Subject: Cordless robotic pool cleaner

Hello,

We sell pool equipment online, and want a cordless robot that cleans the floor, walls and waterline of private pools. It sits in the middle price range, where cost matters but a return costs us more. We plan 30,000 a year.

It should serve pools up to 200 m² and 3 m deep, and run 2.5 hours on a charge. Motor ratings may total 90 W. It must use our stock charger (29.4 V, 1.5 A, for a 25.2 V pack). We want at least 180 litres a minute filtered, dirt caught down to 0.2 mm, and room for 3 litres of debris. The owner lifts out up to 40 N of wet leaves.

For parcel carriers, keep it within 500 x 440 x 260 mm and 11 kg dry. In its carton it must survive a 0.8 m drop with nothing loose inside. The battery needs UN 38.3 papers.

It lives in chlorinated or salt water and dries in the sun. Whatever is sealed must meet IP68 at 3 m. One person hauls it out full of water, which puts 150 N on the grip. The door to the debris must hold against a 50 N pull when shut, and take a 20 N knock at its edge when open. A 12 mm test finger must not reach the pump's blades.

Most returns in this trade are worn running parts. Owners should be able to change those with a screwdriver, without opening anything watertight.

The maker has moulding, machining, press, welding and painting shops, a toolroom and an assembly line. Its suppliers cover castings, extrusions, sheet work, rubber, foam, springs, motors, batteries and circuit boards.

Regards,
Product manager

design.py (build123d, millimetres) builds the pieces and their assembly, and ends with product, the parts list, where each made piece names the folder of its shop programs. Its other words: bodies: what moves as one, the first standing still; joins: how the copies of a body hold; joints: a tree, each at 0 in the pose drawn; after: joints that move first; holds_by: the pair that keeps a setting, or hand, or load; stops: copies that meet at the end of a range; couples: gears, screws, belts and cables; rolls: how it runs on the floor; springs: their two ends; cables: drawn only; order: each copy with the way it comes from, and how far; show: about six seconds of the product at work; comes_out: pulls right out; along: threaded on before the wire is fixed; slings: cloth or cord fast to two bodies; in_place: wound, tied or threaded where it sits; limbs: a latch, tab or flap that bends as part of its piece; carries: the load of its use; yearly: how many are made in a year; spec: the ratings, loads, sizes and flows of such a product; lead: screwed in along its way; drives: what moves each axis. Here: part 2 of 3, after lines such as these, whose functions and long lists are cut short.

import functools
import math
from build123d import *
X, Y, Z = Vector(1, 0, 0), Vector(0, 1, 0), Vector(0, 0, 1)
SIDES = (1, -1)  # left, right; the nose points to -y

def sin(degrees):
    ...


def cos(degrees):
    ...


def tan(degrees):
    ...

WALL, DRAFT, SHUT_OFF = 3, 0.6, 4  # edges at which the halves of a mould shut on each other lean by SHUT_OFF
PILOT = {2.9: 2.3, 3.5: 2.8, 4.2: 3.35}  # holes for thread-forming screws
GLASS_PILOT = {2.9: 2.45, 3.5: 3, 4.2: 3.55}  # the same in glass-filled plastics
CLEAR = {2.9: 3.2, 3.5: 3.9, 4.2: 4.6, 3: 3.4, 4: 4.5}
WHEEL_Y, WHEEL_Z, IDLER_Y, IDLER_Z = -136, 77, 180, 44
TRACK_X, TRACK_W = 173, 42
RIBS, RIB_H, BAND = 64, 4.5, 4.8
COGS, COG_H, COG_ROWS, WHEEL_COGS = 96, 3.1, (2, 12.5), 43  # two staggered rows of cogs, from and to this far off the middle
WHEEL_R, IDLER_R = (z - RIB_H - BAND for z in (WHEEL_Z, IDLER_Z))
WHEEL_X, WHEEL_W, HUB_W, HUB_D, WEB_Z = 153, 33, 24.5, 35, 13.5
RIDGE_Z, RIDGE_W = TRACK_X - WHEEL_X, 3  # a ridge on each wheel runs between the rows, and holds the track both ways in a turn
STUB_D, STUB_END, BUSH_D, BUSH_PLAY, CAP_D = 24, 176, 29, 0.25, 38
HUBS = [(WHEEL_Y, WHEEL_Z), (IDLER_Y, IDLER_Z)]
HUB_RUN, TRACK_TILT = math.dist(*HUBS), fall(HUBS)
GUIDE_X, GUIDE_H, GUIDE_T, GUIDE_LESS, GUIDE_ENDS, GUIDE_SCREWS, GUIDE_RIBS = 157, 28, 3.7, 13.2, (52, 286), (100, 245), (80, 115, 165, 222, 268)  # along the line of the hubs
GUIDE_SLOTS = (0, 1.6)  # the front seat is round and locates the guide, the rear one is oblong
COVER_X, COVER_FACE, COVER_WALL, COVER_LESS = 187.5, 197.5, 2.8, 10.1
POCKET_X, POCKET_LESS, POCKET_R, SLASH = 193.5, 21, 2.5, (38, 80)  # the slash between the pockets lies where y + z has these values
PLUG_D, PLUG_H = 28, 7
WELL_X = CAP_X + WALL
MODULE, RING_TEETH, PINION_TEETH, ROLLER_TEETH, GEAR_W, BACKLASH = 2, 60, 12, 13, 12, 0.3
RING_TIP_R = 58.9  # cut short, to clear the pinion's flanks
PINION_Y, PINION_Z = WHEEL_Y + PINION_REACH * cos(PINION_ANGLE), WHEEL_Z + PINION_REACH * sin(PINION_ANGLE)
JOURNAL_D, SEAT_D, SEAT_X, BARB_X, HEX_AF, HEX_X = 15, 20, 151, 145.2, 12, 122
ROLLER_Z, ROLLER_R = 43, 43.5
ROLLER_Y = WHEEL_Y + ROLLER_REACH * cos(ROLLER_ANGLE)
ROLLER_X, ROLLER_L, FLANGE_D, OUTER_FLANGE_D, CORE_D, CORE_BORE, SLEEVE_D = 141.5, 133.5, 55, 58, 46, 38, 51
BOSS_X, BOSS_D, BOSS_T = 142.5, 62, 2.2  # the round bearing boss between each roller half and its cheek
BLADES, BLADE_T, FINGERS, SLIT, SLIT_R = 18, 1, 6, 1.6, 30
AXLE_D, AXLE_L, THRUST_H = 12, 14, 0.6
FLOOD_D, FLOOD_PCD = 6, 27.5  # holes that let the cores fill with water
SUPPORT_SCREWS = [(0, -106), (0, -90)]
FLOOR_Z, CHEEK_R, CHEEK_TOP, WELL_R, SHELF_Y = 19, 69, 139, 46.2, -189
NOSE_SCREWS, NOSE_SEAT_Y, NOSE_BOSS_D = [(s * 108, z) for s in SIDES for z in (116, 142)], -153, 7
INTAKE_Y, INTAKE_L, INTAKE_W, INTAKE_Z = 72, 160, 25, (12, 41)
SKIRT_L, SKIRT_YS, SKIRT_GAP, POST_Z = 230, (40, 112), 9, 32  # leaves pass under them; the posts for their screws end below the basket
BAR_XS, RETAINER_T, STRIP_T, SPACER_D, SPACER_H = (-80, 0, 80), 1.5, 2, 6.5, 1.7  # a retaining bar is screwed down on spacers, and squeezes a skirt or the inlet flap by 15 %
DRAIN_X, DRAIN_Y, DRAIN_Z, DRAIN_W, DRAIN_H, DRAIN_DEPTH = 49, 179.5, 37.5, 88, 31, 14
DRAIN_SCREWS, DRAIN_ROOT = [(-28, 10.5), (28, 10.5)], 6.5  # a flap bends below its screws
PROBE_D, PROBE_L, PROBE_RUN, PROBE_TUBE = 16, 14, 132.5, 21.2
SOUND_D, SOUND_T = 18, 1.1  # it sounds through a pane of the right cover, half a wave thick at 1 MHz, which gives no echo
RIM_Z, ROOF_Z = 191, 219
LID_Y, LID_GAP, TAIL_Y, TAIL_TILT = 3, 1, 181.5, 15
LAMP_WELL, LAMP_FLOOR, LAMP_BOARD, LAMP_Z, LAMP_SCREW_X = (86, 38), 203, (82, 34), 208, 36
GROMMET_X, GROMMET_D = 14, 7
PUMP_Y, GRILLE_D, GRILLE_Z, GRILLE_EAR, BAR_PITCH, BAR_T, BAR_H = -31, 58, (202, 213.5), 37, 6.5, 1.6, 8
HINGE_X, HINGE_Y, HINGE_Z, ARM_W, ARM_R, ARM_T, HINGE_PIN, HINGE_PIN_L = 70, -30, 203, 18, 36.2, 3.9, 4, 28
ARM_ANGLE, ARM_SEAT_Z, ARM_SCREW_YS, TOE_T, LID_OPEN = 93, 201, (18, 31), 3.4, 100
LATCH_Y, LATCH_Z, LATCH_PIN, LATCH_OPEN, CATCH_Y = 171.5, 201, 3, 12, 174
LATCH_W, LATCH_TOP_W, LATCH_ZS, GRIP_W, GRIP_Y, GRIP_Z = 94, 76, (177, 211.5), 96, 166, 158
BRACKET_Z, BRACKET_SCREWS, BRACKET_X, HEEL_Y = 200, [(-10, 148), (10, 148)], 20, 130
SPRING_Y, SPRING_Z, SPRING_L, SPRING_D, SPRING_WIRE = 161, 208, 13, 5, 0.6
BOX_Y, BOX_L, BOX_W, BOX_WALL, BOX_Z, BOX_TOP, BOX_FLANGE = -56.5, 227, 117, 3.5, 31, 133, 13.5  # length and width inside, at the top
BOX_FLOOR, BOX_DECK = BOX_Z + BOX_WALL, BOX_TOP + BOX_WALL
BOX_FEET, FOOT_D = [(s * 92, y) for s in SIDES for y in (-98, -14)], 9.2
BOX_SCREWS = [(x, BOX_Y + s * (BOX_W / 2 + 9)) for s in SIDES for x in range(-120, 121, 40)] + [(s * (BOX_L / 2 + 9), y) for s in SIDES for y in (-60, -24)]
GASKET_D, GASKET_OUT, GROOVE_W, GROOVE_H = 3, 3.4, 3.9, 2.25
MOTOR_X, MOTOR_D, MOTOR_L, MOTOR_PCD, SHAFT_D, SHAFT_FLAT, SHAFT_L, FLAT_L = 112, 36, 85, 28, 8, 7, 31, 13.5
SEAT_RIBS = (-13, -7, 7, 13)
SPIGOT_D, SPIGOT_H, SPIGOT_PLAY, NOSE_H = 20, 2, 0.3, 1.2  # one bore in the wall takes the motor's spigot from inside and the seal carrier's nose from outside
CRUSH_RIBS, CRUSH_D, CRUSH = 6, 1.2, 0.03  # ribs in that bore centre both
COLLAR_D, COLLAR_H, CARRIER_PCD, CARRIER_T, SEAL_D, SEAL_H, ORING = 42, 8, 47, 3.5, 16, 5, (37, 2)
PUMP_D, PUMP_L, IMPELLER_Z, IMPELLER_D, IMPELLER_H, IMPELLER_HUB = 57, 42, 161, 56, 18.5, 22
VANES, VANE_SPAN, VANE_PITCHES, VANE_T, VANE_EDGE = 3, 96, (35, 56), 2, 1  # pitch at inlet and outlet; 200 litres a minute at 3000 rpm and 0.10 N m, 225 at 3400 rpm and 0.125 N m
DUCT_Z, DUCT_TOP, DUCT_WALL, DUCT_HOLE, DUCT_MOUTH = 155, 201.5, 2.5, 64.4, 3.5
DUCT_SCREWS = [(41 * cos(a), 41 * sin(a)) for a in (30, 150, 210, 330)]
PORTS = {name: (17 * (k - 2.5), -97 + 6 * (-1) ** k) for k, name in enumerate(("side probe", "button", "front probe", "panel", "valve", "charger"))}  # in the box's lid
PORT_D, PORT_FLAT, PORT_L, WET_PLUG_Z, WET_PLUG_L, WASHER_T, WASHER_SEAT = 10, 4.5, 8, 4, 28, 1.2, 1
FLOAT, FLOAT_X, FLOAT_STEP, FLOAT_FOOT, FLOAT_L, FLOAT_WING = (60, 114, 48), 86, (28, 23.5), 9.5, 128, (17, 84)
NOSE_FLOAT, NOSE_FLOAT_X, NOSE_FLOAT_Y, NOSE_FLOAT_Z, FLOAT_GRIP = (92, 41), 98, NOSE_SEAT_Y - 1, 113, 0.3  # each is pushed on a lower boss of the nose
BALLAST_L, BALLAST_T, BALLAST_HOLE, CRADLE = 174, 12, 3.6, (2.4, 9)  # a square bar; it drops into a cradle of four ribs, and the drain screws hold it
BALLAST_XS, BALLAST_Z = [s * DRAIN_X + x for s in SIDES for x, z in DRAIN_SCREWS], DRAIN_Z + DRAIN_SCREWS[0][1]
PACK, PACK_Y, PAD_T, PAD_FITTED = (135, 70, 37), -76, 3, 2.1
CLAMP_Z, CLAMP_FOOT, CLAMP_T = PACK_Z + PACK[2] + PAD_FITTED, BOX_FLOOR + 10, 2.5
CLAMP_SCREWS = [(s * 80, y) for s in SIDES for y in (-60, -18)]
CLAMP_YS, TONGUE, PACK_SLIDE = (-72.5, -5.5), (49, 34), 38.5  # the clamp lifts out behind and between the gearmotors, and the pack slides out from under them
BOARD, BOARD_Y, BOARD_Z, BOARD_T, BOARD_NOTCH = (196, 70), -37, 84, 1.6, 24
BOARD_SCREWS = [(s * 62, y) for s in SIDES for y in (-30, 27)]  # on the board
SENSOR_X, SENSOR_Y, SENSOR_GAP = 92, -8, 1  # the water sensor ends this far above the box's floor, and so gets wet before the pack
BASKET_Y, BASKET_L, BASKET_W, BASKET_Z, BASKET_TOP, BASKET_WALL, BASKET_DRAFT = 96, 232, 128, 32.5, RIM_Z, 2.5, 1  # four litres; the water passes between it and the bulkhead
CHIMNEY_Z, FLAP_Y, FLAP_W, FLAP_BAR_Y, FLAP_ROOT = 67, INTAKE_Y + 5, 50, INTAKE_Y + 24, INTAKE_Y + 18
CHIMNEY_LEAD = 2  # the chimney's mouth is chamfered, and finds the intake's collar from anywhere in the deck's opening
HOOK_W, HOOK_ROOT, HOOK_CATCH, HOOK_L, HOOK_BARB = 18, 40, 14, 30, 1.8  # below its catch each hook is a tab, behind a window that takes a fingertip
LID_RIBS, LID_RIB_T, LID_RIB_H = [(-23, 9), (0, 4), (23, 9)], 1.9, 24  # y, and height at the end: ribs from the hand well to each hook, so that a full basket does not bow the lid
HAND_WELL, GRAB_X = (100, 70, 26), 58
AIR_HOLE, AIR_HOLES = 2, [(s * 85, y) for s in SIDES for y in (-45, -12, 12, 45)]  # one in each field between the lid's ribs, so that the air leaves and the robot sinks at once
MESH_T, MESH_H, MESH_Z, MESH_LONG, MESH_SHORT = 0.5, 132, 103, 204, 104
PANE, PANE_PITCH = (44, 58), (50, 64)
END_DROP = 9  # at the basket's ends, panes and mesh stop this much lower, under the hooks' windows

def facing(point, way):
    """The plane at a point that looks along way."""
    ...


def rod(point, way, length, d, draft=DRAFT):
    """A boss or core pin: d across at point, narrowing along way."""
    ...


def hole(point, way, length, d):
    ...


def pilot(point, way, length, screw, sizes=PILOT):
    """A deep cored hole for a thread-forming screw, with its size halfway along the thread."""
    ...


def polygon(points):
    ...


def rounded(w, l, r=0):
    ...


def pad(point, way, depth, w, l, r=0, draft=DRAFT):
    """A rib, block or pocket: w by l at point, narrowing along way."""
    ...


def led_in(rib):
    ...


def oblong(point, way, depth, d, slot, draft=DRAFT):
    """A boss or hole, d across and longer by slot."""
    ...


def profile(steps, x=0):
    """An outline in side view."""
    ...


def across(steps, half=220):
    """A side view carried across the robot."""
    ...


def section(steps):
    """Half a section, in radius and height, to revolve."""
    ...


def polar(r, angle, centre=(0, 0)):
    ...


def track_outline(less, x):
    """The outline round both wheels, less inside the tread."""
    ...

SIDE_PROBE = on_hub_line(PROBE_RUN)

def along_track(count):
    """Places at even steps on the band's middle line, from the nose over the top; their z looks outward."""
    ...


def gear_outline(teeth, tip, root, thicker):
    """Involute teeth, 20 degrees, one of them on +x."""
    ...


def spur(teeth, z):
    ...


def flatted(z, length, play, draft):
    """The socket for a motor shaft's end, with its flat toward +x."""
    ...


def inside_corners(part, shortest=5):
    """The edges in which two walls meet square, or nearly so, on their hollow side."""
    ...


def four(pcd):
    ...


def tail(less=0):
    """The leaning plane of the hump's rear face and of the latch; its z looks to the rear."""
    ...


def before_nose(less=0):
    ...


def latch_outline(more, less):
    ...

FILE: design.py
def make_latch():
    ear_x, hook_z = BRACKET_X + 1.9, RIM_Z - WALL - 0.5
    with BuildPart() as fittings:
        for s in SIDES:
            add(across([(182, LATCH_Z - 4.5), (182, LATCH_Z + 4.5), polar(3.6, 100, (LATCH_Y, LATCH_Z)), (polar(3.6, 180, (LATCH_Y, LATCH_Z)), polar(3.6, 260, (LATCH_Y, LATCH_Z)))], 1.5).moved(Location((s * ear_x, 0, 0))))
        add(across([(186, hook_z + 0.2), (CATCH_Y - 2, hook_z), (CATCH_Y - 2, hook_z - 0.8), (CATCH_Y + 1.5, hook_z - 3.4), (186, hook_z - 3.6)], 14) & pad((0, 186, hook_z), -Y, 20, 26, 20))
        add(rod((0, 178, SPRING_Z), -Y, 177.7 - SPRING_Y - (SPRING_Z - LATCH_Z) * sin(LATCH_OPEN), SPRING_D - 2 * SPRING_WIRE - 0.2))
        add(rod((0, 178, SPRING_Z), -Y, 178 - SPRING_Y - SPRING_L, SPRING_D + 0.6))
        split(bisect_by=tail(1.5), keep=Keep.BOTTOM)
    with BuildPart() as latch:
        extrude(latch_outline(0, 2.2), amount=2.6)
        chamfer(latch.faces().sort_by(Axis(tail().origin, tail().z_dir))[-1].edges(), 0.6)
        split(bisect_by=Plane.XY.offset(LATCH_ZS[0]), keep=Keep.TOP)  # a flat underneath for the gate
        add(fittings.part)
        add(hole((-40, LATCH_Y, LATCH_Z), X, 80, LATCH_PIN + 0.25), mode=Mode.SUBTRACT)
    return latch.part


def make_latch_bracket():
    pivot, base = (LATCH_Y, LATCH_Z), BRACKET_Z - WALL
    stop_y = TAIL_Y - (base - RIM_Z) * tan(TAIL_TILT) - 2.2 / cos(TAIL_TILT)
    with BuildPart() as bracket:
        add(pad((0, (HEEL_Y + 164) / 2, base), Z, WALL, 2 * BRACKET_X - 1, 164 - HEEL_Y, 2, 0))
        for s in SIDES:
            add(across([(140, base), (stop_y, base), (stop_y - 0.4, base + 1.2), polar(3.6, 10, pivot), (polar(3.6, 60, pivot), polar(3.6, 100, pivot)), (140, BRACKET_Z + 0.5)], 1.5).moved(Location((s * (BRACKET_X - 1.5), 0, 0))))
        add(pad((0, SPRING_Y - 1.4, BRACKET_Z - 1), Z, 13, 16, 3))
        add([pad((s * (SPRING_D / 2 + 1.2), SPRING_Y + 1, BRACKET_Z - 1), Z, 12, 2, 4) for s in SIDES])
        add([hole((-30, *pivot), X, 60, LATCH_PIN - 0.05)] + [hole((x, y, base), Z, WALL, CLEAR[2.9]) for x, y in BRACKET_SCREWS], mode=Mode.SUBTRACT)
    return bracket.part


def make_latch_spring():
    with BuildPart() as spring:
        with BuildSketch():
            Circle(SPRING_D / 2)
            Circle(SPRING_D / 2 - SPRING_WIRE, mode=Mode.SUBTRACT)
        extrude(amount=SPRING_L)
    return spring.part


def make_hinge_arm():
    """A goose neck about the hinge pin, which swings the lid clear of the front cover."""
    seat, r0, r1, half, lean = ARM_SEAT_Z - HINGE_Z, ARM_R, ARM_R + ARM_T, ARM_W / 2, ARM_W / 2 * tan(1)
    toe = ARM_SCREW_YS[1] - HINGE_Y + 5
    band = polygon([(0, r0, 0), (half, r0 + lean, 0), (half, r1 - lean, 0), (0, r1, 0), (-half, r1 - lean, 0), (-half, r0 + lean, 0)])
    with BuildPart() as arm:
        revolve(band.rotate(Axis.X, -ARM_ANGLE), Axis.X, ARM_ANGLE - 5)
        add([pad((0, r1 / 2 + 0.1, 0), X * s, half, r1 + 0.2, ARM_T, draft=1).rotate(Axis.X, -ARM_ANGLE) for s in SIDES])
        add([rod((0, 0, 0), X * s, half, 9, 1) for s in SIDES])
        add([pad((0, (r0 + toe) / 2, seat - TOE_T / 2), X * s, half, toe - r0, TOE_T) for s in SIDES])
        add([rod((0, 0, 0), X * s, half, HINGE_PIN + 0.2, -0.55) for s in SIDES] + [hole((0, y - HINGE_Y, seat + 1), -Z, 6, CLEAR[2.9]) for y in ARM_SCREW_YS], mode=Mode.SUBTRACT)
    return arm.part


def pockets(more, x):
    """The two sunk fields of a side cover, either side of the slash."""
    field = track_outline(POCKET_LESS - more, x)
    a, b = SLASH[0] + more * math.sqrt(2), SLASH[1] - more * math.sqrt(2)
    faces = []
    for face in field.cut(profile([(a + 20, -20), (b + 20, -20), (b - 170, 170), (a - 170, 170)], x)).faces():
        corners = [v for v in face.vertices() if min(abs(v.Y + v.Z - a), abs(v.Y + v.Z - b)) < 0.01]
        for corner in corners:
            sharp = (corner.Z < 63) == (face.center().Y < 0)
            face = face.fillet_2d((8 if sharp else 24) + more, [face.vertices().sort_by_distance(corner)[0]])
        faces.append(face)
    return faces


def cover_skin(less=0):
    with BuildPart() as skin:
        extrude(track_outline(COVER_LESS + less, COVER_X - bool(less)), amount=COVER_FACE - COVER_X - less + bool(less), dir=X, taper=1)
        fillet(skin.faces().sort_by(Axis.X)[-1].edges(), 5.5 - less)
        for face in pockets(0.41 * less + 0.5, COVER_FACE - less + 0.5):
            extrude(face, amount=COVER_FACE - POCKET_X + 0.5, dir=-X, taper=45, mode=Mode.SUBTRACT)
        face, *floors = skin.faces().filter_by(Axis.X).sort_by(Axis.X, reverse=True)[:3]
        fillet([edge for wire in [*face.inner_wires(), *[floor.outer_wire() for floor in floors]] for edge in wire.edges()], POCKET_R)
    return skin.part


def plug_well(y, z, more=0):
    return rod((POCKET_X + 1, y, z), -X, POCKET_X + 1 - WELL_X - COVER_WALL + more, PLUG_D - 3 + 2 * more).fuse(rod((POCKET_X + 1, y, z), -X, PLUG_H + 1 + more, PLUG_D + 0.02 + 2 * more))


@functools.cache
def make_left_cover():
    with BuildPart() as cover:
        add(cover_skin())
        add(cover_skin(COVER_WALL), mode=Mode.SUBTRACT)
        add([rod((POCKET_X - 1, y, z), -X, PLUG_H + 1.5, PLUG_D + 5).fuse(rod((POCKET_X - 1, y, z), -X, POCKET_X - 1 - WELL_X, PLUG_D + 1.6)) for y, z in HUBS])
        add([plug_well(y, z) for y, z in HUBS] + [hole((WELL_X, y, z), X, 4, CLEAR[4.2]) for y, z in HUBS], mode=Mode.SUBTRACT)
        fillet(inside_corners(cover.part).filter_by_position(Axis.X, WELL_X, POCKET_X - PLUG_H - 1), COVER_WALL / 2)  # below the plugs' seats
    return cover.part


def make_right_cover():
    with BuildPart() as cover:
        add(make_left_cover())
        mirror(about=Plane.YZ, mode=Mode.REPLACE)
        add(rod((SOUND_T - COVER_FACE, *SIDE_PROBE), X, COVER_WALL, SOUND_D, -30), mode=Mode.SUBTRACT)
    return cover.part


def make_plug():
    r = PLUG_D / 2 + 0.03
    barbs = [corner for z in (0, 2.6) for corner in ((r - 0.4, z), (r + 0.4, z + 1.6), (r + 0.4, z + 2), (r - 0.1, z + 2.2))]
    with BuildPart() as plug:
        revolve(section([(r - 2.2, 0), *barbs, (r, PLUG_H - 0.6), (r - 0.6, PLUG_H), (0, PLUG_H), (0, PLUG_H - 2.4), (r - 2.4, PLUG_H - 2.4)]), Axis.Z)
    return plug.part


def cog_outline(x, more=0):
    foot, tip = (2.6 + more, 0.8 - BAND / 2), (1.4 + more, -BAND / 2 - COG_H - more)
    return profile([(-foot[0], foot[1]), (-tip[0], tip[1]), tip, foot], x)


def staggered(left, right):
    """A copy at each cog's place on the track, for the left and the right row in turn."""
    return [place * (left, right)[k % 2] for k, place in enumerate(along_track(2 * COGS))]


def make_track():
    ring = lambda w, l, r, z: rounded(l, w, r).moved(Location((0, 0, z))).outer_wire()
    rib = Solid.make_loft([ring(11.6, TRACK_W - 0.4, 3.5, BAND / 2 - 0.8), ring(6.4, TRACK_W - 4, 2, BAND / 2 + RIB_H)], ruled=True)
    with BuildPart() as track:
        extrude(track_outline(RIB_H, 0).cut(track_outline(RIB_H + BAND, 0)), amount=TRACK_W / 2, both=True)
        add([place * rib for place in along_track(RIBS)])
        add(staggered(*[Solid.extrude(cog_outline(s * COG_ROWS[0]), X * s * (COG_ROWS[1] - COG_ROWS[0])) for s in SIDES]))
    return track.part


def guide_outline(less=0):
    """Between the runs of the track; x lies along the line of the hubs."""
    half = lambda run: (WHEEL_Z - GUIDE_LESS - less - run * sin(TRACK_TILT / 2)) / cos(TRACK_TILT / 2)
    front, rear = GUIDE_ENDS[0] - less, GUIDE_ENDS[1] + less
    return polygon([(front, -half(front)), (rear, -half(rear)), (rear, half(rear)), (front, half(front))])


def make_track_guide():
    """Backs the track between the wheels, where it climbs a step's edge."""
    seats = list(zip(GUIDE_SCREWS, GUIDE_SLOTS))
    with BuildPart() as guide:
        extrude(guide_outline(), amount=GUIDE_H, dir=Z, taper=DRAFT)
        extrude(guide_outline(GUIDE_T).moved(Location((0, 0, GUIDE_T))), amount=GUIDE_H, dir=Z, taper=-DRAFT, mode=Mode.SUBTRACT)
        add([pad((run, 0, 1), Z, GUIDE_H - 2, 2.6, 2 * (WHEEL_Z - GUIDE_LESS - 1.5 - run * sin(TRACK_TILT / 2))) for run in GUIDE_RIBS])
        fillet(inside_corners(guide.part), WALL / 2)
        add([oblong((run, 0, 1), Z, 7 + WALL, 13, slot) for run, slot in seats])
        add([rod((0, 0, 0), Z, GUIDE_H, 2 * WHEEL_Z - 14, -DRAFT), rod((HUB_RUN, 0, 0), Z, GUIDE_H, 2 * IDLER_Z - 14, -DRAFT), hole((PROBE_RUN, 0, 0), Z, GUIDE_T, PROBE_TUBE + 2.8)]
            + [oblong((run, 0, 0), Z, 8, 8, slot) for run, slot in seats] + [oblong((run, 0, 8), Z, WALL, CLEAR[3.5], slot, 0) for run, slot in seats], mode=Mode.SUBTRACT)
    return guide.part


def circles(part, *heights):
    """The full circles round z at these heights."""
    return [edge for edge in part.edges().filter_by(GeomType.CIRCLE) if edge.is_closed and any(abs(edge.arc_center.Z - z) < 0.01 for z in heights)]


def hub_bore(length):
    return rod((0, 0, 0), Z, length, BUSH_D + BUSH_PLAY)


def make_drive_wheel():
    root, tip, inner = WHEEL_R - COG_H - 0.1, WHEEL_R - 0.1, MODULE * (RING_TEETH / 2 + 1.25)
    row = lambda first: [polar(r, 180 + 360 * (k + first) / WHEEL_COGS + math.degrees(w / r)) for k in range(WHEEL_COGS) for r, w in ((root, -2), (tip, -1.2), (tip, 1.2), (root, 2))]
    with BuildPart() as wheel:
        with Locations((0, 0, RIDGE_Z)):
            Cylinder(WHEEL_R, RIDGE_W)
        for s, first, reach in ((-1, 0, RIDGE_Z), (1, 0.5, WHEEL_W - RIDGE_Z)):
            extrude(polygon([(*p, RIDGE_Z + s * RIDGE_W / 2) for p in row(first)]), amount=reach - RIDGE_W / 2, dir=Z * s, taper=DRAFT)
        extrude(gear_outline(RING_TEETH, inner, RING_TIP_R, BACKLASH + 0.2), amount=WEB_Z, dir=Z, taper=DRAFT, mode=Mode.SUBTRACT)
        add(rod((0, 0, WEB_Z + WALL), Z, WHEEL_W, 2 * inner - 1.2, -DRAFT), mode=Mode.SUBTRACT)
        add([rod((0, 0, WEB_Z), -Z, WEB_Z, HUB_D + 0.4), rod((0, 0, WEB_Z + WALL), Z, HUB_W - WEB_Z - WALL, HUB_D)])
        fillet(circles(wheel, WEB_Z, WEB_Z + WALL), WALL / 2)
        add([pad((39, 0, WEB_Z + 1), Z, 8, 48, 2).rotate(Axis.Z, 90 * k + a) for k in range(4) for a in (-11, 11)])
        with BuildSketch(Plane.XY.offset(WEB_Z)):
            with PolarLocations(42, 4, 45):
                Ellipse(14, 19)
        extrude(amount=WALL, mode=Mode.SUBTRACT)
        add(hub_bore(HUB_W), mode=Mode.SUBTRACT)
    return wheel.part


def make_idler():
    r, crest, (low, high) = IDLER_R - COG_H, IDLER_R - 0.2, (RIDGE_Z - RIDGE_W / 2, RIDGE_Z + RIDGE_W / 2)
    with BuildPart() as idler:
        revolve(section([(0, 0), (HUB_D / 2 - 0.1, 0), (HUB_D / 2 + 0.1, WEB_Z), (r - 2.9, WEB_Z), (r - 2.7, 0), (r - 0.2, 0), (r, low), (crest, low), (crest, high), (r, high),
                         (r - 0.15, WHEEL_W), (r - 2.7, WHEEL_W), (r - 2.9, WEB_Z + WALL), (HUB_D / 2, WEB_Z + WALL), (HUB_D / 2 - 0.1, HUB_W), (0, HUB_W)]), Axis.Z)
        fillet(circles(idler, WEB_Z, WEB_Z + WALL), WALL / 2)
        add([pad((23, 0, WEB_Z + 1), Z, 8, 14, 2).rotate(Axis.Z, 60 * k) for k in range(6)])
        add(hub_bore(HUB_W), mode=Mode.SUBTRACT)
    return idler.part


def make_stub_bush():
    end, lean = STUB_END - WHEEL_X, tan(DRAFT)
    with BuildPart() as bush:
        revolve(section([(STUB_D / 2 + 0.5, -1.8), (CAP_D / 2, -1.8), (CAP_D / 2, -0.2), (BUSH_D / 2, -0.2), (BUSH_D / 2 - end * lean, end + 1.5), (BUSH_D / 2 - 0.7, end + 2), (STUB_D / 2 - 2.5, end + 2), (STUB_D / 2 - 2.5, end),
                         (STUB_D / 2 - 0.02 - end * lean, end), (STUB_D / 2 - 0.01, -1.2)]), Axis.Z)
    return bush.part


def make_wheel_cap():
    with BuildPart() as cap:
        revolve(section([(CLEAR[4.2] / 2, 0), (4.25, 0), (4.45, -3), (6.4, -3), (6.5, 0), (CAP_D / 2, 0), (CAP_D / 2, WALL + 1.5), (CAP_D / 2 - 2, WALL + 1.5), (PLUG_D / 2 + 1, WALL), (CLEAR[4.2] / 2, WALL)]), Axis.Z)
    return cap.part


def make_shaft_bush():
    """Its barb snaps out behind the chassis' wall. Its bore has the journal's draft, and 0.2 of play."""
    r, bore, barb = SEAT_D / 2 + 0.03, JOURNAL_D / 2 + 0.1, BARB_X - SEAT_X - 0.25
    with BuildPart() as bush:
        revolve(section([(bore + 0.4, -7), (r - 0.2, -7), (r + 0.4, -6.4), (r + 0.4, barb), (r - 0.03, barb), (r, 0), (r + 2.5, 0), (r + 2.5, 1.5), (bore + 0.4, 1.5), (bore, 1), (bore - 0.08, -6.5)]), Axis.Z)
    return bush.part


def make_roller_bearing():
    """A round boss on the cheek's inner face. Its neck is the bush of the roller's journal, with 0.2 of play, and snaps out beyond the seat."""
    r, bore, seat, barb = SEAT_D / 2 + 0.03, JOURNAL_D / 2 + 0.1, BARB_X - 0.1 - BOSS_X, SEAT_X + 0.15 - BOSS_X
    end = WHEEL_X - 0.5 - BOSS_X
    with BuildPart() as bearing:
        revolve(section([(bore + 0.4, 0), (BOSS_D / 2, 0), (BOSS_D / 2, BOSS_T), (r + 2.5, BOSS_T), (r + 2, seat), (r, seat), (r - 0.03, barb), (r + 0.4, barb), (r + 0.4, end - 0.6), (r - 0.2, end),
                         (bore + 0.4, end), (bore, end - 0.5), (bore - 0.1, 0.5)]), Axis.Z)
    return bearing.part


PINION_X = MOTOR_X + SHAFT_L - FLAT_L


def make_pinion():
    neck, seat = WHEEL_X - PINION_X, FLAT_L + 2.5
    with BuildPart() as pinion:
        extrude(spur(PINION_TEETH, neck), amount=GEAR_W, dir=Z, taper=DRAFT)
        add(rod((0, 0, neck), -Z, neck, JOURNAL_D))  # it runs in the bush, right beside the teeth
        add([flatted(0, FLAT_L, 0.02, 0.55), hole((0, 0, 0), Z, neck, CLEAR[4]), rod((0, 0, seat), Z, neck, 8.8, -DRAFT), rod((0, 0, neck + 2.5), Z, GEAR_W, 14.5, -DRAFT)], mode=Mode.SUBTRACT)
    return pinion.part


def hexagon(af, z):
    return polygon([(*polar(af / 2 / cos(30), 60 * k), z) for k in range(6)])

def make_roller_gear():
    neck, shoulder_z = WHEEL_X - HEX_X, ROLLER_X + THRUST_H + 0.3 - HEX_X
    with BuildPart() as gear:
        extrude(spur(ROLLER_TEETH, neck), amount=GEAR_W, dir=Z, taper=DRAFT)
        add(rod((0, 0, neck), -Z, neck - shoulder_z, JOURNAL_D))
        extrude(hexagon(HEX_AF, shoulder_z), amount=shoulder_z, dir=-Z, taper=DRAFT)
        add([rod((0, 0, 0), Z, neck + 3, 7.4, -DRAFT), rod((0, 0, neck + 2.5), Z, GEAR_W, 16, -DRAFT)], mode=Mode.SUBTRACT)
    return gear.part


def core_skin(stretch=0):
    """The tube with its two keys; the sleeve's bore is smaller by its stretch."""
    keys = [pad((s * (CORE_D / 2 - 2), 0, WALL), Z, ROLLER_L, 6.2, 5.4, draft=0.55) for s in SIDES]
    return rod((0, 0, WALL), Z, ROLLER_L, CORE_D - stretch, 0.55).fuse(*keys)


def flood_holes():
    return [hole((x, y, 0), Z, WALL, FLOOD_D) for x, y in four(FLOOD_PCD)]


def make_roller_core():
    socket = ROLLER_X - HEX_X
    with BuildPart() as core:
        Cylinder(OUTER_FLANGE_D / 2, WALL, align=(Align.CENTER, Align.CENTER, Align.MIN))
        add(core_skin())
        add(rod((0, 0, WALL), Z, ROLLER_L, CORE_BORE, -0.55), mode=Mode.SUBTRACT)
        add([rod((0, 0, WALL), Z, socket - WALL, 19), hole((0, 0, 0), -Z, THRUST_H, 19)])
        fillet(ShapeList(circles(core, WALL)).sort_by(SortBy.RADIUS)[:2], 1)
        extrude(hexagon(HEX_AF + 0.3, -THRUST_H), amount=socket + THRUST_H, dir=Z, taper=DRAFT, mode=Mode.SUBTRACT)
        add(flood_holes(), mode=Mode.SUBTRACT)
    return core.part


def make_roller_end():
    mouth, bore = CORE_BORE / 2 + ROLLER_L * tan(0.55) - 0.04, AXLE_D / 2 + 0.2
    with BuildPart() as end:
        revolve(section([(bore + 0.6, 0), (FLANGE_D / 2, 0), (FLANGE_D / 2, WALL), (mouth, WALL), (mouth - 0.1, WALL + 9), (mouth - 0.6, WALL + 10), (mouth - 2, WALL + 10), (mouth - 2.2, WALL), (bore + 2.5, WALL),
                         (bore + 2.3, AXLE_L), (bore - 0.15, AXLE_L), (bore, 0.6)]), Axis.Z)
        fillet(ShapeList(circles(end, WALL)).sort_by(SortBy.RADIUS)[:2], 1.2)
        add(flood_holes(), mode=Mode.SUBTRACT)
    return end.part


def make_roller_sleeve():
    finger, reach = ROLLER_L / FINGERS, ROLLER_R - SLEEVE_D / 2 + 1

    def blade(first):
        slits = [pad((SLIT_R + 10, 0, WALL + (k + first) * finger - SLIT / 2), Z, SLIT, 20, 4, draft=0) for k in range(FINGERS) if k + first < FINGERS]
        return pad((ROLLER_R - reach / 2, 0, WALL + 1), Z, ROLLER_L - 2, reach, BLADE_T, draft=0).cut(*slits)

    rows = [blade(1), blade(0.5)]
    with BuildPart() as sleeve:
        add(hole((0, 0, WALL), Z, ROLLER_L, SLEEVE_D))
        add(core_skin(1), mode=Mode.SUBTRACT)
        add([rows[k % 2].rotate(Axis.Z, 360 * (k + 0.5) / BLADES) for k in range(BLADES)])
    return sleeve.part


def make_centre_support():
    axis, r, heel = (ROLLER_Y, ROLLER_Z), FLANGE_D / 2 + 0.5, SUPPORT_SCREWS[0][1] - 8
    low, high = (ROLLER_Y + WELL_R + 0.5, FLOOR_Z), polar(WELL_R, 1, axis)  # it leans on the well's rear wall
    with BuildPart() as support:
        add(across([polar(r, 20, axis), (polar(r, 150, axis), polar(r, 275, axis)), (heel - 14, FLOOR_Z - 6), (heel + 1, FLOOR_Z - 6), (heel + 1, FLOOR_Z - 1), (low[0], FLOOR_Z - 1), low, high], 1.6))
        add(across([low, high, (high[0] - 2.5, high[1]), (low[0] - 2.5, FLOOR_Z - WALL), (low[0], FLOOR_Z - WALL)], 4.5))
        add([rod((0, *axis), X * s, AXLE_L + 1.5, AXLE_D) for s in SIDES])
        add(pad((0, heel + 11, FLOOR_Z - WALL), Z, WALL, 14, 40, 4, 0))
        add([rod((0, *axis), X * s, AXLE_L + 2, AXLE_D - 5, -DRAFT) for s in SIDES] + [hole((x, y, FLOOR_Z - WALL), Z, WALL, CLEAR[3.5]) for x, y in SUPPORT_SCREWS], mode=Mode.SUBTRACT)
    return support.part


def collar(plane):
    """Where a motor's shaft leaves the box: the ring and bosses for a seal carrier, and what is cut from them."""
    ring = rod((0, 0, -1), Z, COLLAR_H + 1, COLLAR_D + 0.2).fuse(*[rod((x, y, -1), Z, COLLAR_H + 1, 6.8) for x, y in four(CARRIER_PCD)])
    ribs = [hole((*polar((SPIGOT_D + CRUSH_D) / 2 - CRUSH, 360 * (k + 0.5) / CRUSH_RIBS), -5), Z, 6, CRUSH_D) for k in range(CRUSH_RIBS)]
    cuts = [rod((0, 0, 0), Z, COLLAR_H + 1, COLLAR_D - 6, -DRAFT), hole((0, 0, -5), Z, 6, SPIGOT_D + SPIGOT_PLAY).cut(*ribs), *[hole((x, y, -5), Z, 6, CLEAR[3]) for x, y in four(MOTOR_PCD)],
            *[hole((x, y, 0.5), Z, COLLAR_H, GLASS_PILOT[2.9]) for x, y in four(CARRIER_PCD)]]
    return plane * ring, [plane * cut for cut in cuts]


def box_room(more=0):
    room = pad((0, BOX_Y, BOX_TOP), -Z, BOX_TOP - BOX_FLOOR + more, BOX_L + 2 * more, BOX_W + 2 * more, 6 + more)
    return room if more else room.fillet(BOX_WALL / 2, room.faces().sort_by(Axis.Z)[0].edges())


def box_flange(z, t):
    return pad((0, BOX_Y, z), Z, t, BOX_L + 2 * BOX_FLANGE, BOX_W + 2 * BOX_FLANGE, 8, 0)


def gasket_line(more=0):
    return rounded(BOX_L + 2 * (GASKET_OUT + more), BOX_W + 2 * (GASKET_OUT + more), 6 + GASKET_OUT + more)


def seat_x(z):
    """The drafted face behind a gearmotor."""
    return MOTOR_X + (z - PINION_Z + MOTOR_D / 2 + 3) * tan(0.52)


def make_box():
    collars = [collar(facing((s * (MOTOR_X + BOX_WALL), PINION_Y, PINION_Z), X * s)) for s in SIDES]
    high = PINION_Z + MOTOR_D / 2
    with BuildPart() as box:
        add([box_room(BOX_WALL), box_flange(BOX_TOP - 4, 4), *[ring for ring, cuts in collars]])
        add([rod((x, y, BOX_TOP - 3), -Z, 9, 7.4) for x, y in BOX_SCREWS] + [rod((x, y, FLOOR_Z + WALL), Z, BOX_Z + 1 - FLOOR_Z - WALL, FOOT_D, -DRAFT) for x, y in BOX_FEET])
        add([pad((x, BOX_Y + s * (BOX_W / 2 + 3.5), BOX_TOP - 3), -Z, BOX_TOP - 3 - foot, 3.4, 6.4) for s, foot in ((1, BOX_Z + 0.5), (-1, 67)) for x in range(-100, 101, 40)])
        add([pad((x, BOX_Y, BOX_Z + 1), -Z, 8, 2.4, BOX_W + 3) for x in range(-81, 82, 18)])  # they carry the floor against the water's pressure
        add(box_room(), mode=Mode.SUBTRACT)
        for s in SIDES:  # seats for the gearmotors
            extrude(polygon([(s * x, PINION_Y, z) for x, z in ((MOTOR_X + 2, BOX_FLOOR - 1), (seat_x(BOX_FLOOR - 1), BOX_FLOOR - 1), (seat_x(high), high), (MOTOR_X + 2, high + 2))]), amount=15, both=True)
        add([pad((s * (MOTOR_X + 1), PINION_Y + y, high - 1), -Z, MOTOR_D + 4, 2, 2, draft=0) for s in SIDES for y in SEAT_RIBS])  # without draft, so that the motors stand square
        add([pad((s * (PACK[0] / 2 + 1.6), PACK_Y - 2, BOX_FLOOR - 1), Z, 9, 2.2, PACK[1] + 6) for s in SIDES])
        add([pad((x, PACK_Y - PACK[1] / 2 - 2.2, BOX_FLOOR - 1), Z, 30, 2.6, 3.6) for x in (-50, 0, 50)])
        add([rod((x, y, BOX_FLOOR - 1), Z, CLAMP_FOOT - BOX_FLOOR + 1, 7.6) for x, y in CLAMP_SCREWS])
        add([pad((x, BOX_Y + BOX_W / 2 - 1.5, BOX_FLOOR - 1), Z, 44, 2.6, 5) for x in (-90, -45, 0, 45, 90)])
        extrude(gasket_line(GROOVE_W / 2).cut(gasket_line(-GROOVE_W / 2)).moved(Location((0, BOX_Y, BOX_TOP))), amount=GROOVE_H, dir=-Z, mode=Mode.SUBTRACT)
        add([cut for ring, cuts in collars for cut in cuts], mode=Mode.SUBTRACT)
        add([hole((x, y, BOX_TOP), -Z, 13, GLASS_PILOT[3.5]) for x, y in BOX_SCREWS] + [hole((x, y, FLOOR_Z + WALL), Z, 10.8, GLASS_PILOT[4.2]) for x, y in BOX_FEET]
            + [pilot((x, y, CLAMP_FOOT), -Z, 11.2, 3.5, GLASS_PILOT) for x, y in CLAMP_SCREWS], mode=Mode.SUBTRACT)
    return box.part


def port_shank(play=0):
    """The threaded shank of a socket or valve, whose flat keeps it from turning in the lid."""
    return hole((0, 0, 0), -Z, PORT_L, PORT_D + play).cut(pad((0, PORT_FLAT + play / 2 + 2, 0), -Z, PORT_L, PORT_D, 4, draft=0))


def make_box_lid():
    ring, cuts = collar(facing((0, PUMP_Y, BOX_DECK), Z))
    with BuildPart() as lid:
        add([box_flange(BOX_TOP, BOX_WALL), ring])
        add(pad((0, BOX_Y, BOX_TOP), -Z, 3, BOX_L - 0.6, BOX_W - 0.6, 6, 0).cut(pad((0, BOX_Y, BOX_TOP), -Z, 3, BOX_L - 4.6, BOX_W - 4.6, 4, 0)))
        add([rod((x, PUMP_Y + y, BOX_DECK - 1), Z, DUCT_Z - BOX_DECK + 1, 7.4) for x, y in DUCT_SCREWS])
        add([led_in(pad((s * (FLOAT_X + t * (FLOAT[0] / 2 + 1.5)), BOX_Y, BOX_DECK - 1), Z, 9, 2.2, BOX_W)) for s in SIDES for t in SIDES])
        add([pad((s * FLOAT_X, y, BOX_DECK - 1), Z, 8, FLOAT[0] + 3, 2.2) for s in SIDES for y in (BOX_Y - FLOAT[1] / 2 - 1.5, BOX_Y + FLOAT[1] / 2 + 1.5)])
        add(led_in(pad((0, -76, BOX_DECK - 1), Z, 8, 2 * FLOAT_X - FLOAT[0] - 2, 2.2)))
        add(cuts, mode=Mode.SUBTRACT)
        add([hole((x, y, BOX_TOP), Z, BOX_WALL, CLEAR[3.5]) for x, y in BOX_SCREWS] + [Pos(x, y, BOX_DECK) * port_shank(0.2) for x, y in PORTS.values()]
            + [pilot((x, PUMP_Y + y, DUCT_Z), -Z, DUCT_Z - BOX_DECK, 3.5, GLASS_PILOT) for x, y in DUCT_SCREWS] + [hole((x, y, BOX_DECK), -Z, WASHER_SEAT, PORT_D + 3.2) for x, y in PORTS.values()], mode=Mode.SUBTRACT)
    return lid.part


def make_gasket():
    r = GASKET_D / 2
    with BuildPart() as gasket:
        extrude(gasket_line(r - 0.25).cut(gasket_line(0.25 - r)), amount=r, both=True)
        fillet(gasket.edges().filter_by(Plane.XY), 0.9)
    return gasket.part


def make_seal_carrier():
    top, groove, seat = COLLAR_H + CARRIER_T, (ORING[0] + ORING[1]) / 2, SEAL_D / 2 - 0.03
    with BuildPart() as carrier:
        with BuildSketch(Plane.XY.offset(COLLAR_H)):
            Circle(COLLAR_D / 2 + 1.5)
            with Locations(*four(CARRIER_PCD)):
                Circle(4)
                Circle(CLEAR[2.9] / 2, mode=Mode.SUBTRACT)
        extrude(amount=CARRIER_T)
        revolve(section([(0, -NOSE_H), (SPIGOT_D / 2 - 0.3, -NOSE_H), (SPIGOT_D / 2, 0.3 - NOSE_H), (SPIGOT_D / 2, 0.3), (seat + 2.4, 0.3), (seat + 2.6, COLLAR_H),
                         (COLLAR_D / 2 - 5.2, COLLAR_H), (COLLAR_D / 2 - 5, COLLAR_H - 2.5), (COLLAR_D / 2 - 3.6, COLLAR_H - 2.5), (COLLAR_D / 2 - 3.1, COLLAR_H - 2),
                         (COLLAR_D / 2 - 3.1, top), (seat + 1, top), (seat, top + 1), (0, top + 1)]), Axis.Z)
        revolve(section([(groove - 1.45, COLLAR_H), (groove + 1.35, COLLAR_H), (groove + 1.35, COLLAR_H + 1.55), (groove - 1.45, COLLAR_H + 1.55)]), Axis.Z, mode=Mode.SUBTRACT)
        revolve(section([(0, -NOSE_H), (seat + 0.6, -NOSE_H), (seat, 0.8 - NOSE_H), (seat - 0.09, 0.4 + 2 * SEAL_H), (SHAFT_D / 2 + 0.6, 0.4 + 2 * SEAL_H), (SHAFT_D / 2 + 0.6, 20), (0, 20)]), Axis.Z, mode=Mode.SUBTRACT)
    return carrier.part


def vane_point(r, share, up=0):
    """On a vane's cambered middle surface, from the leading edge (0) to the trailing edge (1). It is left-handed: turning anticlockwise from above, it lifts the water and tightens its screw."""
    first, last = VANE_PITCHES
    rise = lambda k: VANE_SPAN / 360 * k * (first + (last - first) * k / 2)
    return Vector(*polar(r, VANE_SPAN * (0.5 - share)), (IMPELLER_H - rise(1)) / 2 + rise(share) + up)


def under_vanes(outer, over=0):
    """The room below the vanes' middle surfaces, out to a radius and this share beyond their edges; from there its ends lean outward."""
    def edges(r):
        crest = [vane_point(r, (1 + 2 * over) * k / 12 - over) for k in range(13)]
        ramp = lambda top, way: Edge.make_line(top, Vector(top.X, top.Y, 0).rotate(Axis.Z, way * SHUT_OFF * top.Z / (IMPELLER_HUB / 2)))
        return ramp(crest[0], 1), Edge.make_spline(crest), ramp(crest[-1], -1)

    front, middle, rear = (Solid.extrude(Face.make_surface_from_curves(*pair), -Z * IMPELLER_H) for pair in zip(edges(IMPELLER_HUB / 2 - 1.5), edges(outer)))
    room = middle.fuse(front, rear)
    return [room.rotate(Axis.Z, 360 * k / VANES) for k in range(VANES)]


def make_impeller():
    r, socket = IMPELLER_HUB / 2, IMPELLER_H - 2.5
    apron = turned([(r - 1, 0), (r + 0.15, 0), (r + 0.35, IMPELLER_H), (r - 1, IMPELLER_H)])
    half = lambda share: VANE_EDGE / 2 + (VANE_T - VANE_EDGE) * 2 * share * (1 - share)
    vane = Solid.make_loft([Wire.make_polygon([vane_point(at, k / 8, s * half(k / 8)) for at, s in ((r - 1, -1), (IMPELLER_D / 2, -1), (IMPELLER_D / 2, 1), (r - 1, 1))]) for k in range(9)])
    low, high = vane_point(r, 0, -0.2).Z, vane_point(r, 1, 0.2).Z
    vane &= hole((0, 0, low), Z, high - low, 2 * IMPELLER_D)  # takes the feather corners off both edges
    with BuildPart() as impeller:
        revolve(section([(0, 0), (6.6, 0), (6.8, socket), (r - 2.1, socket), (r - 1.9, 0), (r + 0.1, 0), (r - 0.1, IMPELLER_H - 1), (r - 1, IMPELLER_H), (0, IMPELLER_H)]), Axis.Z)
        add([vane.rotate(Axis.Z, 360 * k / VANES) for k in range(VANES)])
        add([apron & room for room in under_vanes(r + 2, 0.01)])  # below each vane the hub has its draft the other way
        add([flatted(0, socket, 0.02, 0.55), hole((0, 0, 0), Z, IMPELLER_H, CLEAR[4])], mode=Mode.SUBTRACT)
    return impeller.part


def make_duct():
    height, throat, bell = DUCT_TOP - DUCT_Z, IMPELLER_D / 2 + 1, 6
    with BuildPart() as duct:
        with BuildSketch():
            Circle(throat + bell + 2)
            with Locations(*DUCT_SCREWS):
                Circle(6)
                Circle(CLEAR[3.5] / 2, mode=Mode.SUBTRACT)
            Circle(throat + bell, mode=Mode.SUBTRACT)
        extrude(amount=WALL)
        revolve(section([(throat + bell, 0), (throat + bell + 0.5, 0), (throat + bell + 0.5, WALL), ((throat + 3.7, 4.4), (throat + DUCT_WALL + 0.2, 7.5)), (throat + DUCT_WALL - 0.3, height - 0.6), (throat + DUCT_WALL - 0.6, height),
                         (throat + 0.9, height), (throat + 0.3, height - 1), (throat + 0.25, height - DUCT_MOUTH), (throat - 0.3, height - DUCT_MOUTH), (throat + 0.2, bell), ((throat + 1.9, 1.8), (throat + bell, 0))]), Axis.Z)
    return duct.part


def clamp_room(more=0):
    room = pad((0, -57, CLAMP_FOOT - 1), Z, CLAMP_Z - CLAMP_FOOT + 1 + more, PACK[0] + 8 + 2 * more, 120, draft=SHUT_OFF)
    return room.fillet(CLAMP_T / 2 + more, room.faces().sort_by(Axis.Z)[-1].edges().filter_by(Axis.Y))


def make_battery_clamp():
    posts, (front, rear) = [(x, BOARD_Y + y) for x, y in BOARD_SCREWS], CLAMP_YS
    with BuildPart() as clamp:
        add([clamp_room(CLAMP_T), pad((0, -57, CLAMP_FOOT), Z, CLAMP_T, 172, 130, draft=0)])
        add(clamp_room(), mode=Mode.SUBTRACT)
        fillet(clamp.edges().filter_by(Axis.Y).group_by(Axis.Z)[2].sort_by(Axis.X)[1:-1], CLAMP_T / 2)
        add(pad((0, (front + rear) / 2, CLAMP_FOOT), Z, 50, 180, rear - front, 4), mode=Mode.INTERSECT)
        add(pad((0, front - TONGUE[1] / 2 + 3, CLAMP_Z), Z, CLAMP_T, TONGUE[0], TONGUE[1] + 6, 4, 0))
        add([pad((x, front, CLAMP_Z + 1), Z, 5.5, 1.8, 2 * TONGUE[1] - 4) for x in (-20, 0, 20)])
        add(pad((0, PACK_Y + PACK[1] / 2 + 1.5, CLAMP_Z + 1), -Z, 14, PACK[0] + 7, 2))  # holds the pack forward
        fillet(inside_corners(clamp.part, 1), 0.8)
        add([rod((x, y, CLAMP_Z + 1), Z, BOARD_Z - CLAMP_Z - 1, 6.4) for x, y in posts])
        add([hole((x, y, CLAMP_FOOT), Z, CLAMP_T, CLEAR[3.5]) for x, y in CLAMP_SCREWS] + [hole((x, y, CLAMP_Z - 1), Z, 12, PILOT[2.9]) for x, y in posts], mode=Mode.SUBTRACT)
    return clamp.part


def sheet(w, l, t, r, holes=(), d=0):
    with BuildPart() as flat:
        with BuildSketch():
            RectangleRounded(w, l, r)
            if holes:
                with Locations(*holes):
                    Circle(d / 2, mode=Mode.SUBTRACT)
        extrude(amount=t)
    return flat.part


PAD = (120, 56, PAD_T, 5)
INLET_FLAP = (INTAKE_L + 20, FLAP_W, STRIP_T, 3, [(x, FLAP_BAR_Y - FLAP_Y) for x in BAR_XS], SPACER_D + 0.2)
DRAIN_FLAP = (DRAIN_W - 6, DRAIN_H - 1, 1, 2, DRAIN_SCREWS, CLEAR[2.9])
RETAINING_BAR = (INTAKE_L + 20, 11, RETAINER_T, 2, [(x, 0) for x in BAR_XS], CLEAR[3.5])
LONG_MESH, SHORT_MESH = (MESH_LONG, MESH_H, MESH_T, 3), (MESH_SHORT, MESH_H - END_DROP, MESH_T, 3)


def make_battery_pad():
    return sheet(*PAD)


def make_inlet_flap():
    return sheet(*INLET_FLAP)


def make_drain_flap():
    return sheet(*DRAIN_FLAP)


def make_retaining_bar():
    return sheet(*RETAINING_BAR)


def make_long_mesh():
    return sheet(*LONG_MESH)


def make_short_mesh():
    return sheet(*SHORT_MESH)


def make_main_board():
    with BuildPart() as board:
        add(sheet(*BOARD, BOARD_T, 3, BOARD_SCREWS, 3.2))
        with BuildSketch():
            with Locations((0, PUMP_Y - BOARD_Y + 25)):
                SlotCenterToCenter(50, BOARD_NOTCH, rotation=90)
        extrude(amount=BOARD_T, mode=Mode.SUBTRACT)
    return board.part


def make_lamp_board():
    return sheet(*LAMP_BOARD, BOARD_T, 2, [(s * LAMP_SCREW_X, 0) for s in SIDES], 3.2)


def make_float():
    (w, l, h), (wing_w, wing_l) = FLOAT, FLOAT_WING
    with BuildPart() as block:
        with BuildSketch(Plane.XY.offset(FLOAT_FOOT)):
            RectangleRounded(w, FLOAT_L, 6)
            with Locations((wing_w / 2 + 5, 0)):
                RectangleRounded(w + wing_w - 10, wing_l, 6)
        extrude(amount=h - FLOAT_FOOT, taper=1)
        add(pad((-w / 2, 0, FLOAT_STEP[1]), Z, h, 2 * FLOAT_STEP[0], 2 * l, draft=-1), mode=Mode.SUBTRACT)  # room for the hinge arm and the leads
        fillet(block.faces().sort_by(Axis.Z)[-1].edges(), 3)
        add(pad((0, 0, FLOAT_FOOT), -Z, FLOAT_FOOT, w, l, 5, 1))
    return block.part


def make_nose_float():
    """It fills the nose ahead of the screws' seat, and has a hole for either side."""
    boss_x, boss_z = NOSE_SCREWS[0]
    with BuildPart() as block:
        with BuildSketch(facing((0, NOSE_FLOAT_Y, NOSE_FLOAT_Z), -Y)):
            RectangleRounded(*NOSE_FLOAT, 4)
        extrude(amount=40, taper=1)
        add(before_nose(WALL + 0.5), mode=Mode.SUBTRACT)
        add([rod((s * (boss_x - NOSE_FLOAT_X), NOSE_FLOAT_Y, boss_z), -Y, 40, NOSE_BOSS_D - FLOAT_GRIP, -DRAFT) for s in SIDES], mode=Mode.SUBTRACT)
    return block.part


def make_ballast():
    with BuildPart() as bar:
        with BuildSketch():
            Rectangle(BALLAST_L, BALLAST_T)
            with Locations(*[(x, 0) for x in BALLAST_XS]):
                Circle(BALLAST_HOLE / 2, mode=Mode.SUBTRACT)
        extrude(amount=BALLAST_T)
    return bar.part


def make_skirt():
    """The two skirts meet at their ends, and so fence the intake in all round."""
    reach, depth, end = (SKIRT_YS[1] - SKIRT_YS[0]) / 2 - 0.3, FLOOR_Z - STRIP_T - SKIRT_GAP, SKIRT_L / 2 - 2
    with BuildPart() as skirt:
        add(sheet(SKIRT_L, 16, STRIP_T, 1, [(x, 0) for x in BAR_XS], SPACER_D + 0.2))
        add([pad((s * (end - 2), reach / 2 + 2, 0), Z, STRIP_T, 8, reach - 4, draft=0) for s in SIDES])
        add([pad((0, 6.9, 0), -Z, depth, 2 * end, 1.8, draft=1), *[pad((s * end, reach / 2 + 3, 0), -Z, depth, 1.8, reach - 6, draft=1) for s in SIDES]])
    return skirt.part


def flap_room(more=0):
    """In a drain grille; it is open below."""
    room = pad((0, -5, 0), Z, DRAIN_DEPTH - 2 + more, DRAIN_W - 4 + 2 * more, DRAIN_H + 9.2 + 2 * more, 3 + more, SHUT_OFF)
    return room.fillet(1 + more, room.faces().sort_by(Axis.Z)[-1].edges())


def make_drain_grille():
    with BuildPart() as grille:
        add(pad((0, 0, 0), Z, DRAIN_DEPTH, DRAIN_W, DRAIN_H + 3, 5, SHUT_OFF - 1))
        add(flap_room(), mode=Mode.SUBTRACT)
        add([rod((x, y, DRAIN_DEPTH - 1), -Z, DRAIN_DEPTH - 1.8, 6.6) for x, y in DRAIN_SCREWS])  # they squeeze the flap by a fifth
        with BuildSketch(Plane((0, -4, DRAIN_DEPTH))):
            with GridLocations(10, 10, 8, 2):
                RectangleRounded(7.5, 7.5, 1.5)
        extrude(amount=-2, mode=Mode.SUBTRACT)
        add([pilot((x, y, 0), Z, DRAIN_DEPTH - 2, 2.9) for x, y in DRAIN_SCREWS], mode=Mode.SUBTRACT)
    return grille.part


def basket_skin(less=0):
    return pad((0, 0, BASKET_TOP + bool(less)), -Z, BASKET_TOP + bool(less) - BASKET_Z - less, BASKET_L - 2 * less, BASKET_W - 2 * less, 11 - less, BASKET_DRAFT)


def chimney(more=0):
    return pad((0, INTAKE_Y - BASKET_Y, BASKET_Z - (not more)), Z, CHIMNEY_Z - BASKET_Z + 2 * (not more), INTAKE_L + 6 + 2 * more, INTAKE_W + 6 + 2 * more, 7 + more)


def make_basket():
    rows = [MESH_Z + s * PANE_PITCH[1] / 2 for s in SIDES]
    posts = [(x, FLAP_BAR_Y - BASKET_Y) for x in BAR_XS]
    with BuildPart() as basket:
        add(basket_skin())
        add(basket_skin(BASKET_WALL), mode=Mode.SUBTRACT)
        add([chimney(2), *[rod((x, y, BASKET_Z + 1), Z, CHIMNEY_Z - BASKET_Z - 1, 9) for x, y in posts], *[rod((x, y, CHIMNEY_Z), Z, SPACER_H, SPACER_D) for x, y in posts]])
        add([chimney(), *[pilot((x, y, CHIMNEY_Z + SPACER_H), -Z, 13, 3.5) for x, y in posts], *[rod((x, y, BASKET_Z), Z, 21, 4.8) for x, y in posts]], mode=Mode.SUBTRACT)
        chamfer(basket.faces().sort_by(Axis.Z)[0].inner_wires().sort_by(SortBy.LENGTH)[-1].edges(), CHIMNEY_LEAD)
        add([pad((PANE_PITCH[0] * (k - 1.5), s * BASKET_W / 2, z), -Y * s, 6, *PANE, 4, 2) for s in SIDES for k in range(4) for z in rows]
            + [pad((s * BASKET_L / 2, PANE_PITCH[0] * t / 2, z - drop / 2), -X * s, 6, PANE[0], PANE[1] - drop, 4, 2) for s in SIDES for t in SIDES for z, drop in zip(rows, (END_DROP, 0))]
            + [pad((s * BASKET_L / 2, 0, BASKET_TOP - (HOOK_CATCH + HOOK_L) / 2), -X * s, 4, HOOK_W + 1.4, HOOK_L - HOOK_CATCH + 0.6, draft=2) for s in SIDES], mode=Mode.SUBTRACT)
    return basket.part


def hand_well(more=0):
    return pad((0, 0, BASKET_WALL), -Z, HAND_WELL[2] + more, HAND_WELL[0] + 2 * more, HAND_WELL[1] + 2 * more, 10 + more, 2)


def make_basket_lid():
    """Closes the basket, and lies on the deck all round it."""
    inner_l, inner_w = BASKET_L - 2 * BASKET_WALL - 0.6, BASKET_W - 2 * BASKET_WALL - 0.6
    barb = ((-0.6, -HOOK_CATCH), (HOOK_BARB + 0.05, -HOOK_CATCH), (HOOK_BARB, -HOOK_CATCH - 1.5), (-0.6, 0.5 - HOOK_L))
    with BuildPart() as lid:
        add(sheet(BASKET_L + 8, BASKET_W + 8, BASKET_WALL, 15))
        add(pad((0, 0, 0), -Z, 3, inner_l, inner_w, 8.5, 0).cut(pad((0, 0, 0), -Z, 3, inner_l - 3.2, inner_w - 3.2, 7, 0)))
        for s in SIDES:  # snap hooks, which a finger presses in through the basket's wall
            loft([rounded(t, w).moved(Location((s * (inner_l / 2 - back), 0, z))) for t, w, back, z in ((1.6, HOOK_ROOT, 0.8, -3), (1, HOOK_W + 4, 0.85, -HOOK_L))], ruled=True)
            extrude(polygon([(s * (inner_l / 2 + x), 0, z) for x, z in barb]), amount=HOOK_W / 2, both=True)
            for y, end in LID_RIBS:
                slope = section([(s * x, z) for x, z in ((0, 0), (0, -LID_RIB_H), (HAND_WELL[0] / 2 + 2, -LID_RIB_H), (inner_l / 2 - 0.8, -end), (inner_l / 2 - 0.4, 0))])
                add(pad((0, y, 0), -Z, LID_RIB_H, inner_l, LID_RIB_T) & extrude(slope, amount=BASKET_W, both=True, mode=Mode.PRIVATE))
        add([hand_well(2.2), *[rod((s * GRAB_X, 0, 0), -Z, 10.5, 7.4) for s in SIDES]])
        add([hand_well(), *[pilot((s * GRAB_X, 0, BASKET_WALL), -Z, 11, 3.5) for s in SIDES], *[hole((x, y, 0), Z, BASKET_WALL, AIR_HOLE) for x, y in AIR_HOLES]], mode=Mode.SUBTRACT)
    return lid.part


def make_basket_handle():
    with BuildPart() as handle:
        add(sheet(2 * GRAB_X + 16, 16, WALL, 6, [(s * GRAB_X, 0) for s in SIDES], CLEAR[3.5]))
        for s in SIDES:
            add(pad((0, s * 6.5, 0), -Z, 8, HAND_WELL[0] - 2, 2.4, draft=1))
    return handle.part


# Bought parts

def turned(steps):
    with BuildPart() as part:
        revolve(section(steps), Axis.Z)
    return part.part


def make_tapping_screw(d, length):
    r, k = 0.95 * d, 0.83 * d
    with BuildPart() as screw:
        revolve(section([(0, -length), (0.1 * d, -length), (d / 2, 0.8 * d - length), (d / 2, 0), (r, 0), (r, 0.55 * k), (0.65 * r, k), (0, k)]), Axis.Z)
        add([pad((0, 0, k), -Z, k / 2, w, l, draft=0) for w, l in ((d, 0.2 * d), (0.2 * d, d))], mode=Mode.SUBTRACT)
    return screw.part


def make_pan_screw(d, length, head, k):
    with BuildPart() as screw:
        revolve(section([(0, -length), (0.38 * d, -length), (d / 2, 0.12 * d - length), (d / 2, 0), (head / 2, 0), (head / 2, 0.45 * k), (0.3 * head, k), (0, k)]), Axis.Z)
        add([pad((0, 0, k), -Z, k / 2, w, l, draft=0) for w, l in ((d, 0.2 * d), (0.2 * d, d))], mode=Mode.SUBTRACT)
    return screw.part


def make_nut(d, af, height):
    with BuildPart() as nut:
        extrude(hexagon(af, 0), amount=height, dir=Z)
        add(hole((0, 0, 0), Z, height, d), mode=Mode.SUBTRACT)
    return nut.part


def make_pin(d, length):
    return turned([(0, 0), (0.4 * d, 0), (d / 2, 0.1 * d), (d / 2, length - 0.1 * d), (0.4 * d, length), (0, length)])


def make_knurled_pin(d, length, at):
    """With a band of straight knurl at this distance on either side of its middle."""
    with BuildPart() as pin:
        add(make_pin(d, length))
        add([pad((d / 2, 0, length / 2 + s * at - 1.5), Z, 3, 0.3, 0.25, draft=0).rotate(Axis.Z, 36 * k) for s in SIDES for k in range(10)], mode=Mode.SUBTRACT)
    return pin.part


def make_port_washer():
    return turned([(PORT_D / 2, 0), (PORT_D / 2 + 1.1, 0), (PORT_D / 2 + 1.1, WASHER_T), (PORT_D / 2, WASHER_T)])


def make_oring():
    with BuildPart() as ring:
        Torus((ORING[0] + ORING[1]) / 2, ORING[1] / 2)
    return ring.part


def make_lip_seal():
    return turned([(SHAFT_D / 2 + 0.6, 0), (SEAL_D / 2, 0), (SEAL_D / 2, SEAL_H), (SEAL_D / 2 - 1.2, SEAL_H), (SEAL_D / 2 - 1.2, 1.2), (SHAFT_D / 2 + 1.4, 1.2), (SHAFT_D / 2 + 1.4, SEAL_H - 0.5), (SHAFT_D / 2 + 0.4, SEAL_H - 0.5), (SHAFT_D / 2 - 0.2, SEAL_H - 1.5)])


def motor_case(steps):
    with BuildPart() as case:
        revolve(section([(SHAFT_D / 2 + 0.03, SPIGOT_H), (SPIGOT_D / 2 - 0.4, SPIGOT_H), (SPIGOT_D / 2, SPIGOT_H - 0.4), (SPIGOT_D / 2, 0), *steps, (0, -30), (SHAFT_D / 2 + 0.03, -30)]), Axis.Z)
        add([hole((x, y, 0), -Z, 7, 3) for x, y in four(MOTOR_PCD)], mode=Mode.SUBTRACT)
    return case.part


def make_gearmotor():
    r = MOTOR_D / 2
    return motor_case([(r, 0), (r, -36), (r - 1, -36), (r - 1, -38), (r, -38), (r, 8 - MOTOR_L), (r - 1, 8 - MOTOR_L), (r - 1, -MOTOR_L), (0, -MOTOR_L)])


def make_pump_motor():
    r = PUMP_D / 2
    return motor_case([(r, 0), (r, 2 - PUMP_L), (r - 2, -PUMP_L), (9, -PUMP_L), (9, -PUMP_L - 6), (0, -PUMP_L - 6)])

def motor_shaft(flat, end):
    """With a chamfer on its end and a ramp behind its flat, for the seals' lips."""
    r, face = SHAFT_D / 2, SHAFT_FLAT - SHAFT_D / 2
    with BuildPart() as shaft:
        revolve(section([(0, -29.9), (r, -29.9), (r, end - 0.8), (r - 0.4, end), (0, end)]), Axis.Z)
        extrude(section([(face, end), (face, flat), (r + 0.5, flat - 3), (r + 0.5, end)]), amount=r, both=True, mode=Mode.SUBTRACT)
    return shaft.part


def make_gearmotor_shaft():
    with BuildPart() as shaft:
        add(motor_shaft(SHAFT_L - FLAT_L, SHAFT_L))
        add(hole((0, 0, SHAFT_L), -Z, 12, 4), mode=Mode.SUBTRACT)
    return shaft.part


PUMP_FLAT, PUMP_END = IMPELLER_Z - BOX_TOP, IMPELLER_Z - BOX_TOP + IMPELLER_H - 2.5


def make_pump_rotor():
    with BuildPart() as shaft:
        add(motor_shaft(PUMP_FLAT, PUMP_END))
        add(hole((0, 0, PUMP_END), -Z, 12, 4), mode=Mode.SUBTRACT)
    return shaft.part


def make_battery():
    with BuildPart() as pack:
        Box(*PACK, align=(Align.CENTER, Align.CENTER, Align.MIN))
        fillet(pack.edges().filter_by(Axis.Y), 7)
    return pack.part


def make_desiccant():
    with BuildPart() as bag:
        Box(50, 26, 8, align=(Align.CENTER, Align.CENTER, Align.MIN))
        fillet(bag.edges(), 3)
    return bag.part


def make_water_sensor():
    """A blade with two contacts on its end; its head is soldered and glued under the main board."""
    with BuildPart() as sensor:
        add([pad((0, 0, 0), -Z, 5, 6, 10, draft=0), pad((0, 0, 0), -Z, BOARD_Z - BOX_FLOOR - SENSOR_GAP, 1.6, 8, draft=0)])
    return sensor.part


def port_body(steps):
    with BuildPart() as body:
        add(port_shank())
        extrude(hexagon(14, 0), amount=3, dir=Z)
        revolve(section([(0, 3), *steps]), Axis.Z)
    return body.part


def make_wet_socket():
    top = WET_PLUG_Z + 7
    with BuildPart() as socket:
        add(port_body([(4, 3), (4, top - 0.5), (3.5, top), (2.8, top), (2.8, top - 5), (0, top - 5)]))
        add(pad((0, 2.6, top - 5), Z, 4.5, 1, 1.2, draft=0))  # the key
    return socket.part


def make_wet_plug():
    return turned([(4.4, 0), (5, 0), (5, 10), (4.2, 10), (4.2, 11), (4.8, 11), (4.5, 21), (3, WET_PLUG_L), (0, WET_PLUG_L), (0, 7), (4, 7), (4, 0.4)])


def make_relief_valve():
    return port_body([(5.5, 3), (5.5, 5), (6.5, 5), (6.5, 12), (5.5, 13), (0, 13)])


def make_grommet():
    return turned([(1.7, -1.2), (5, -1.2), (5, 0), (GROMMET_D / 2 + 0.3, 0), (GROMMET_D / 2 + 0.3, 2), (4.5, 2), (4, 3), (1.7, 3)])
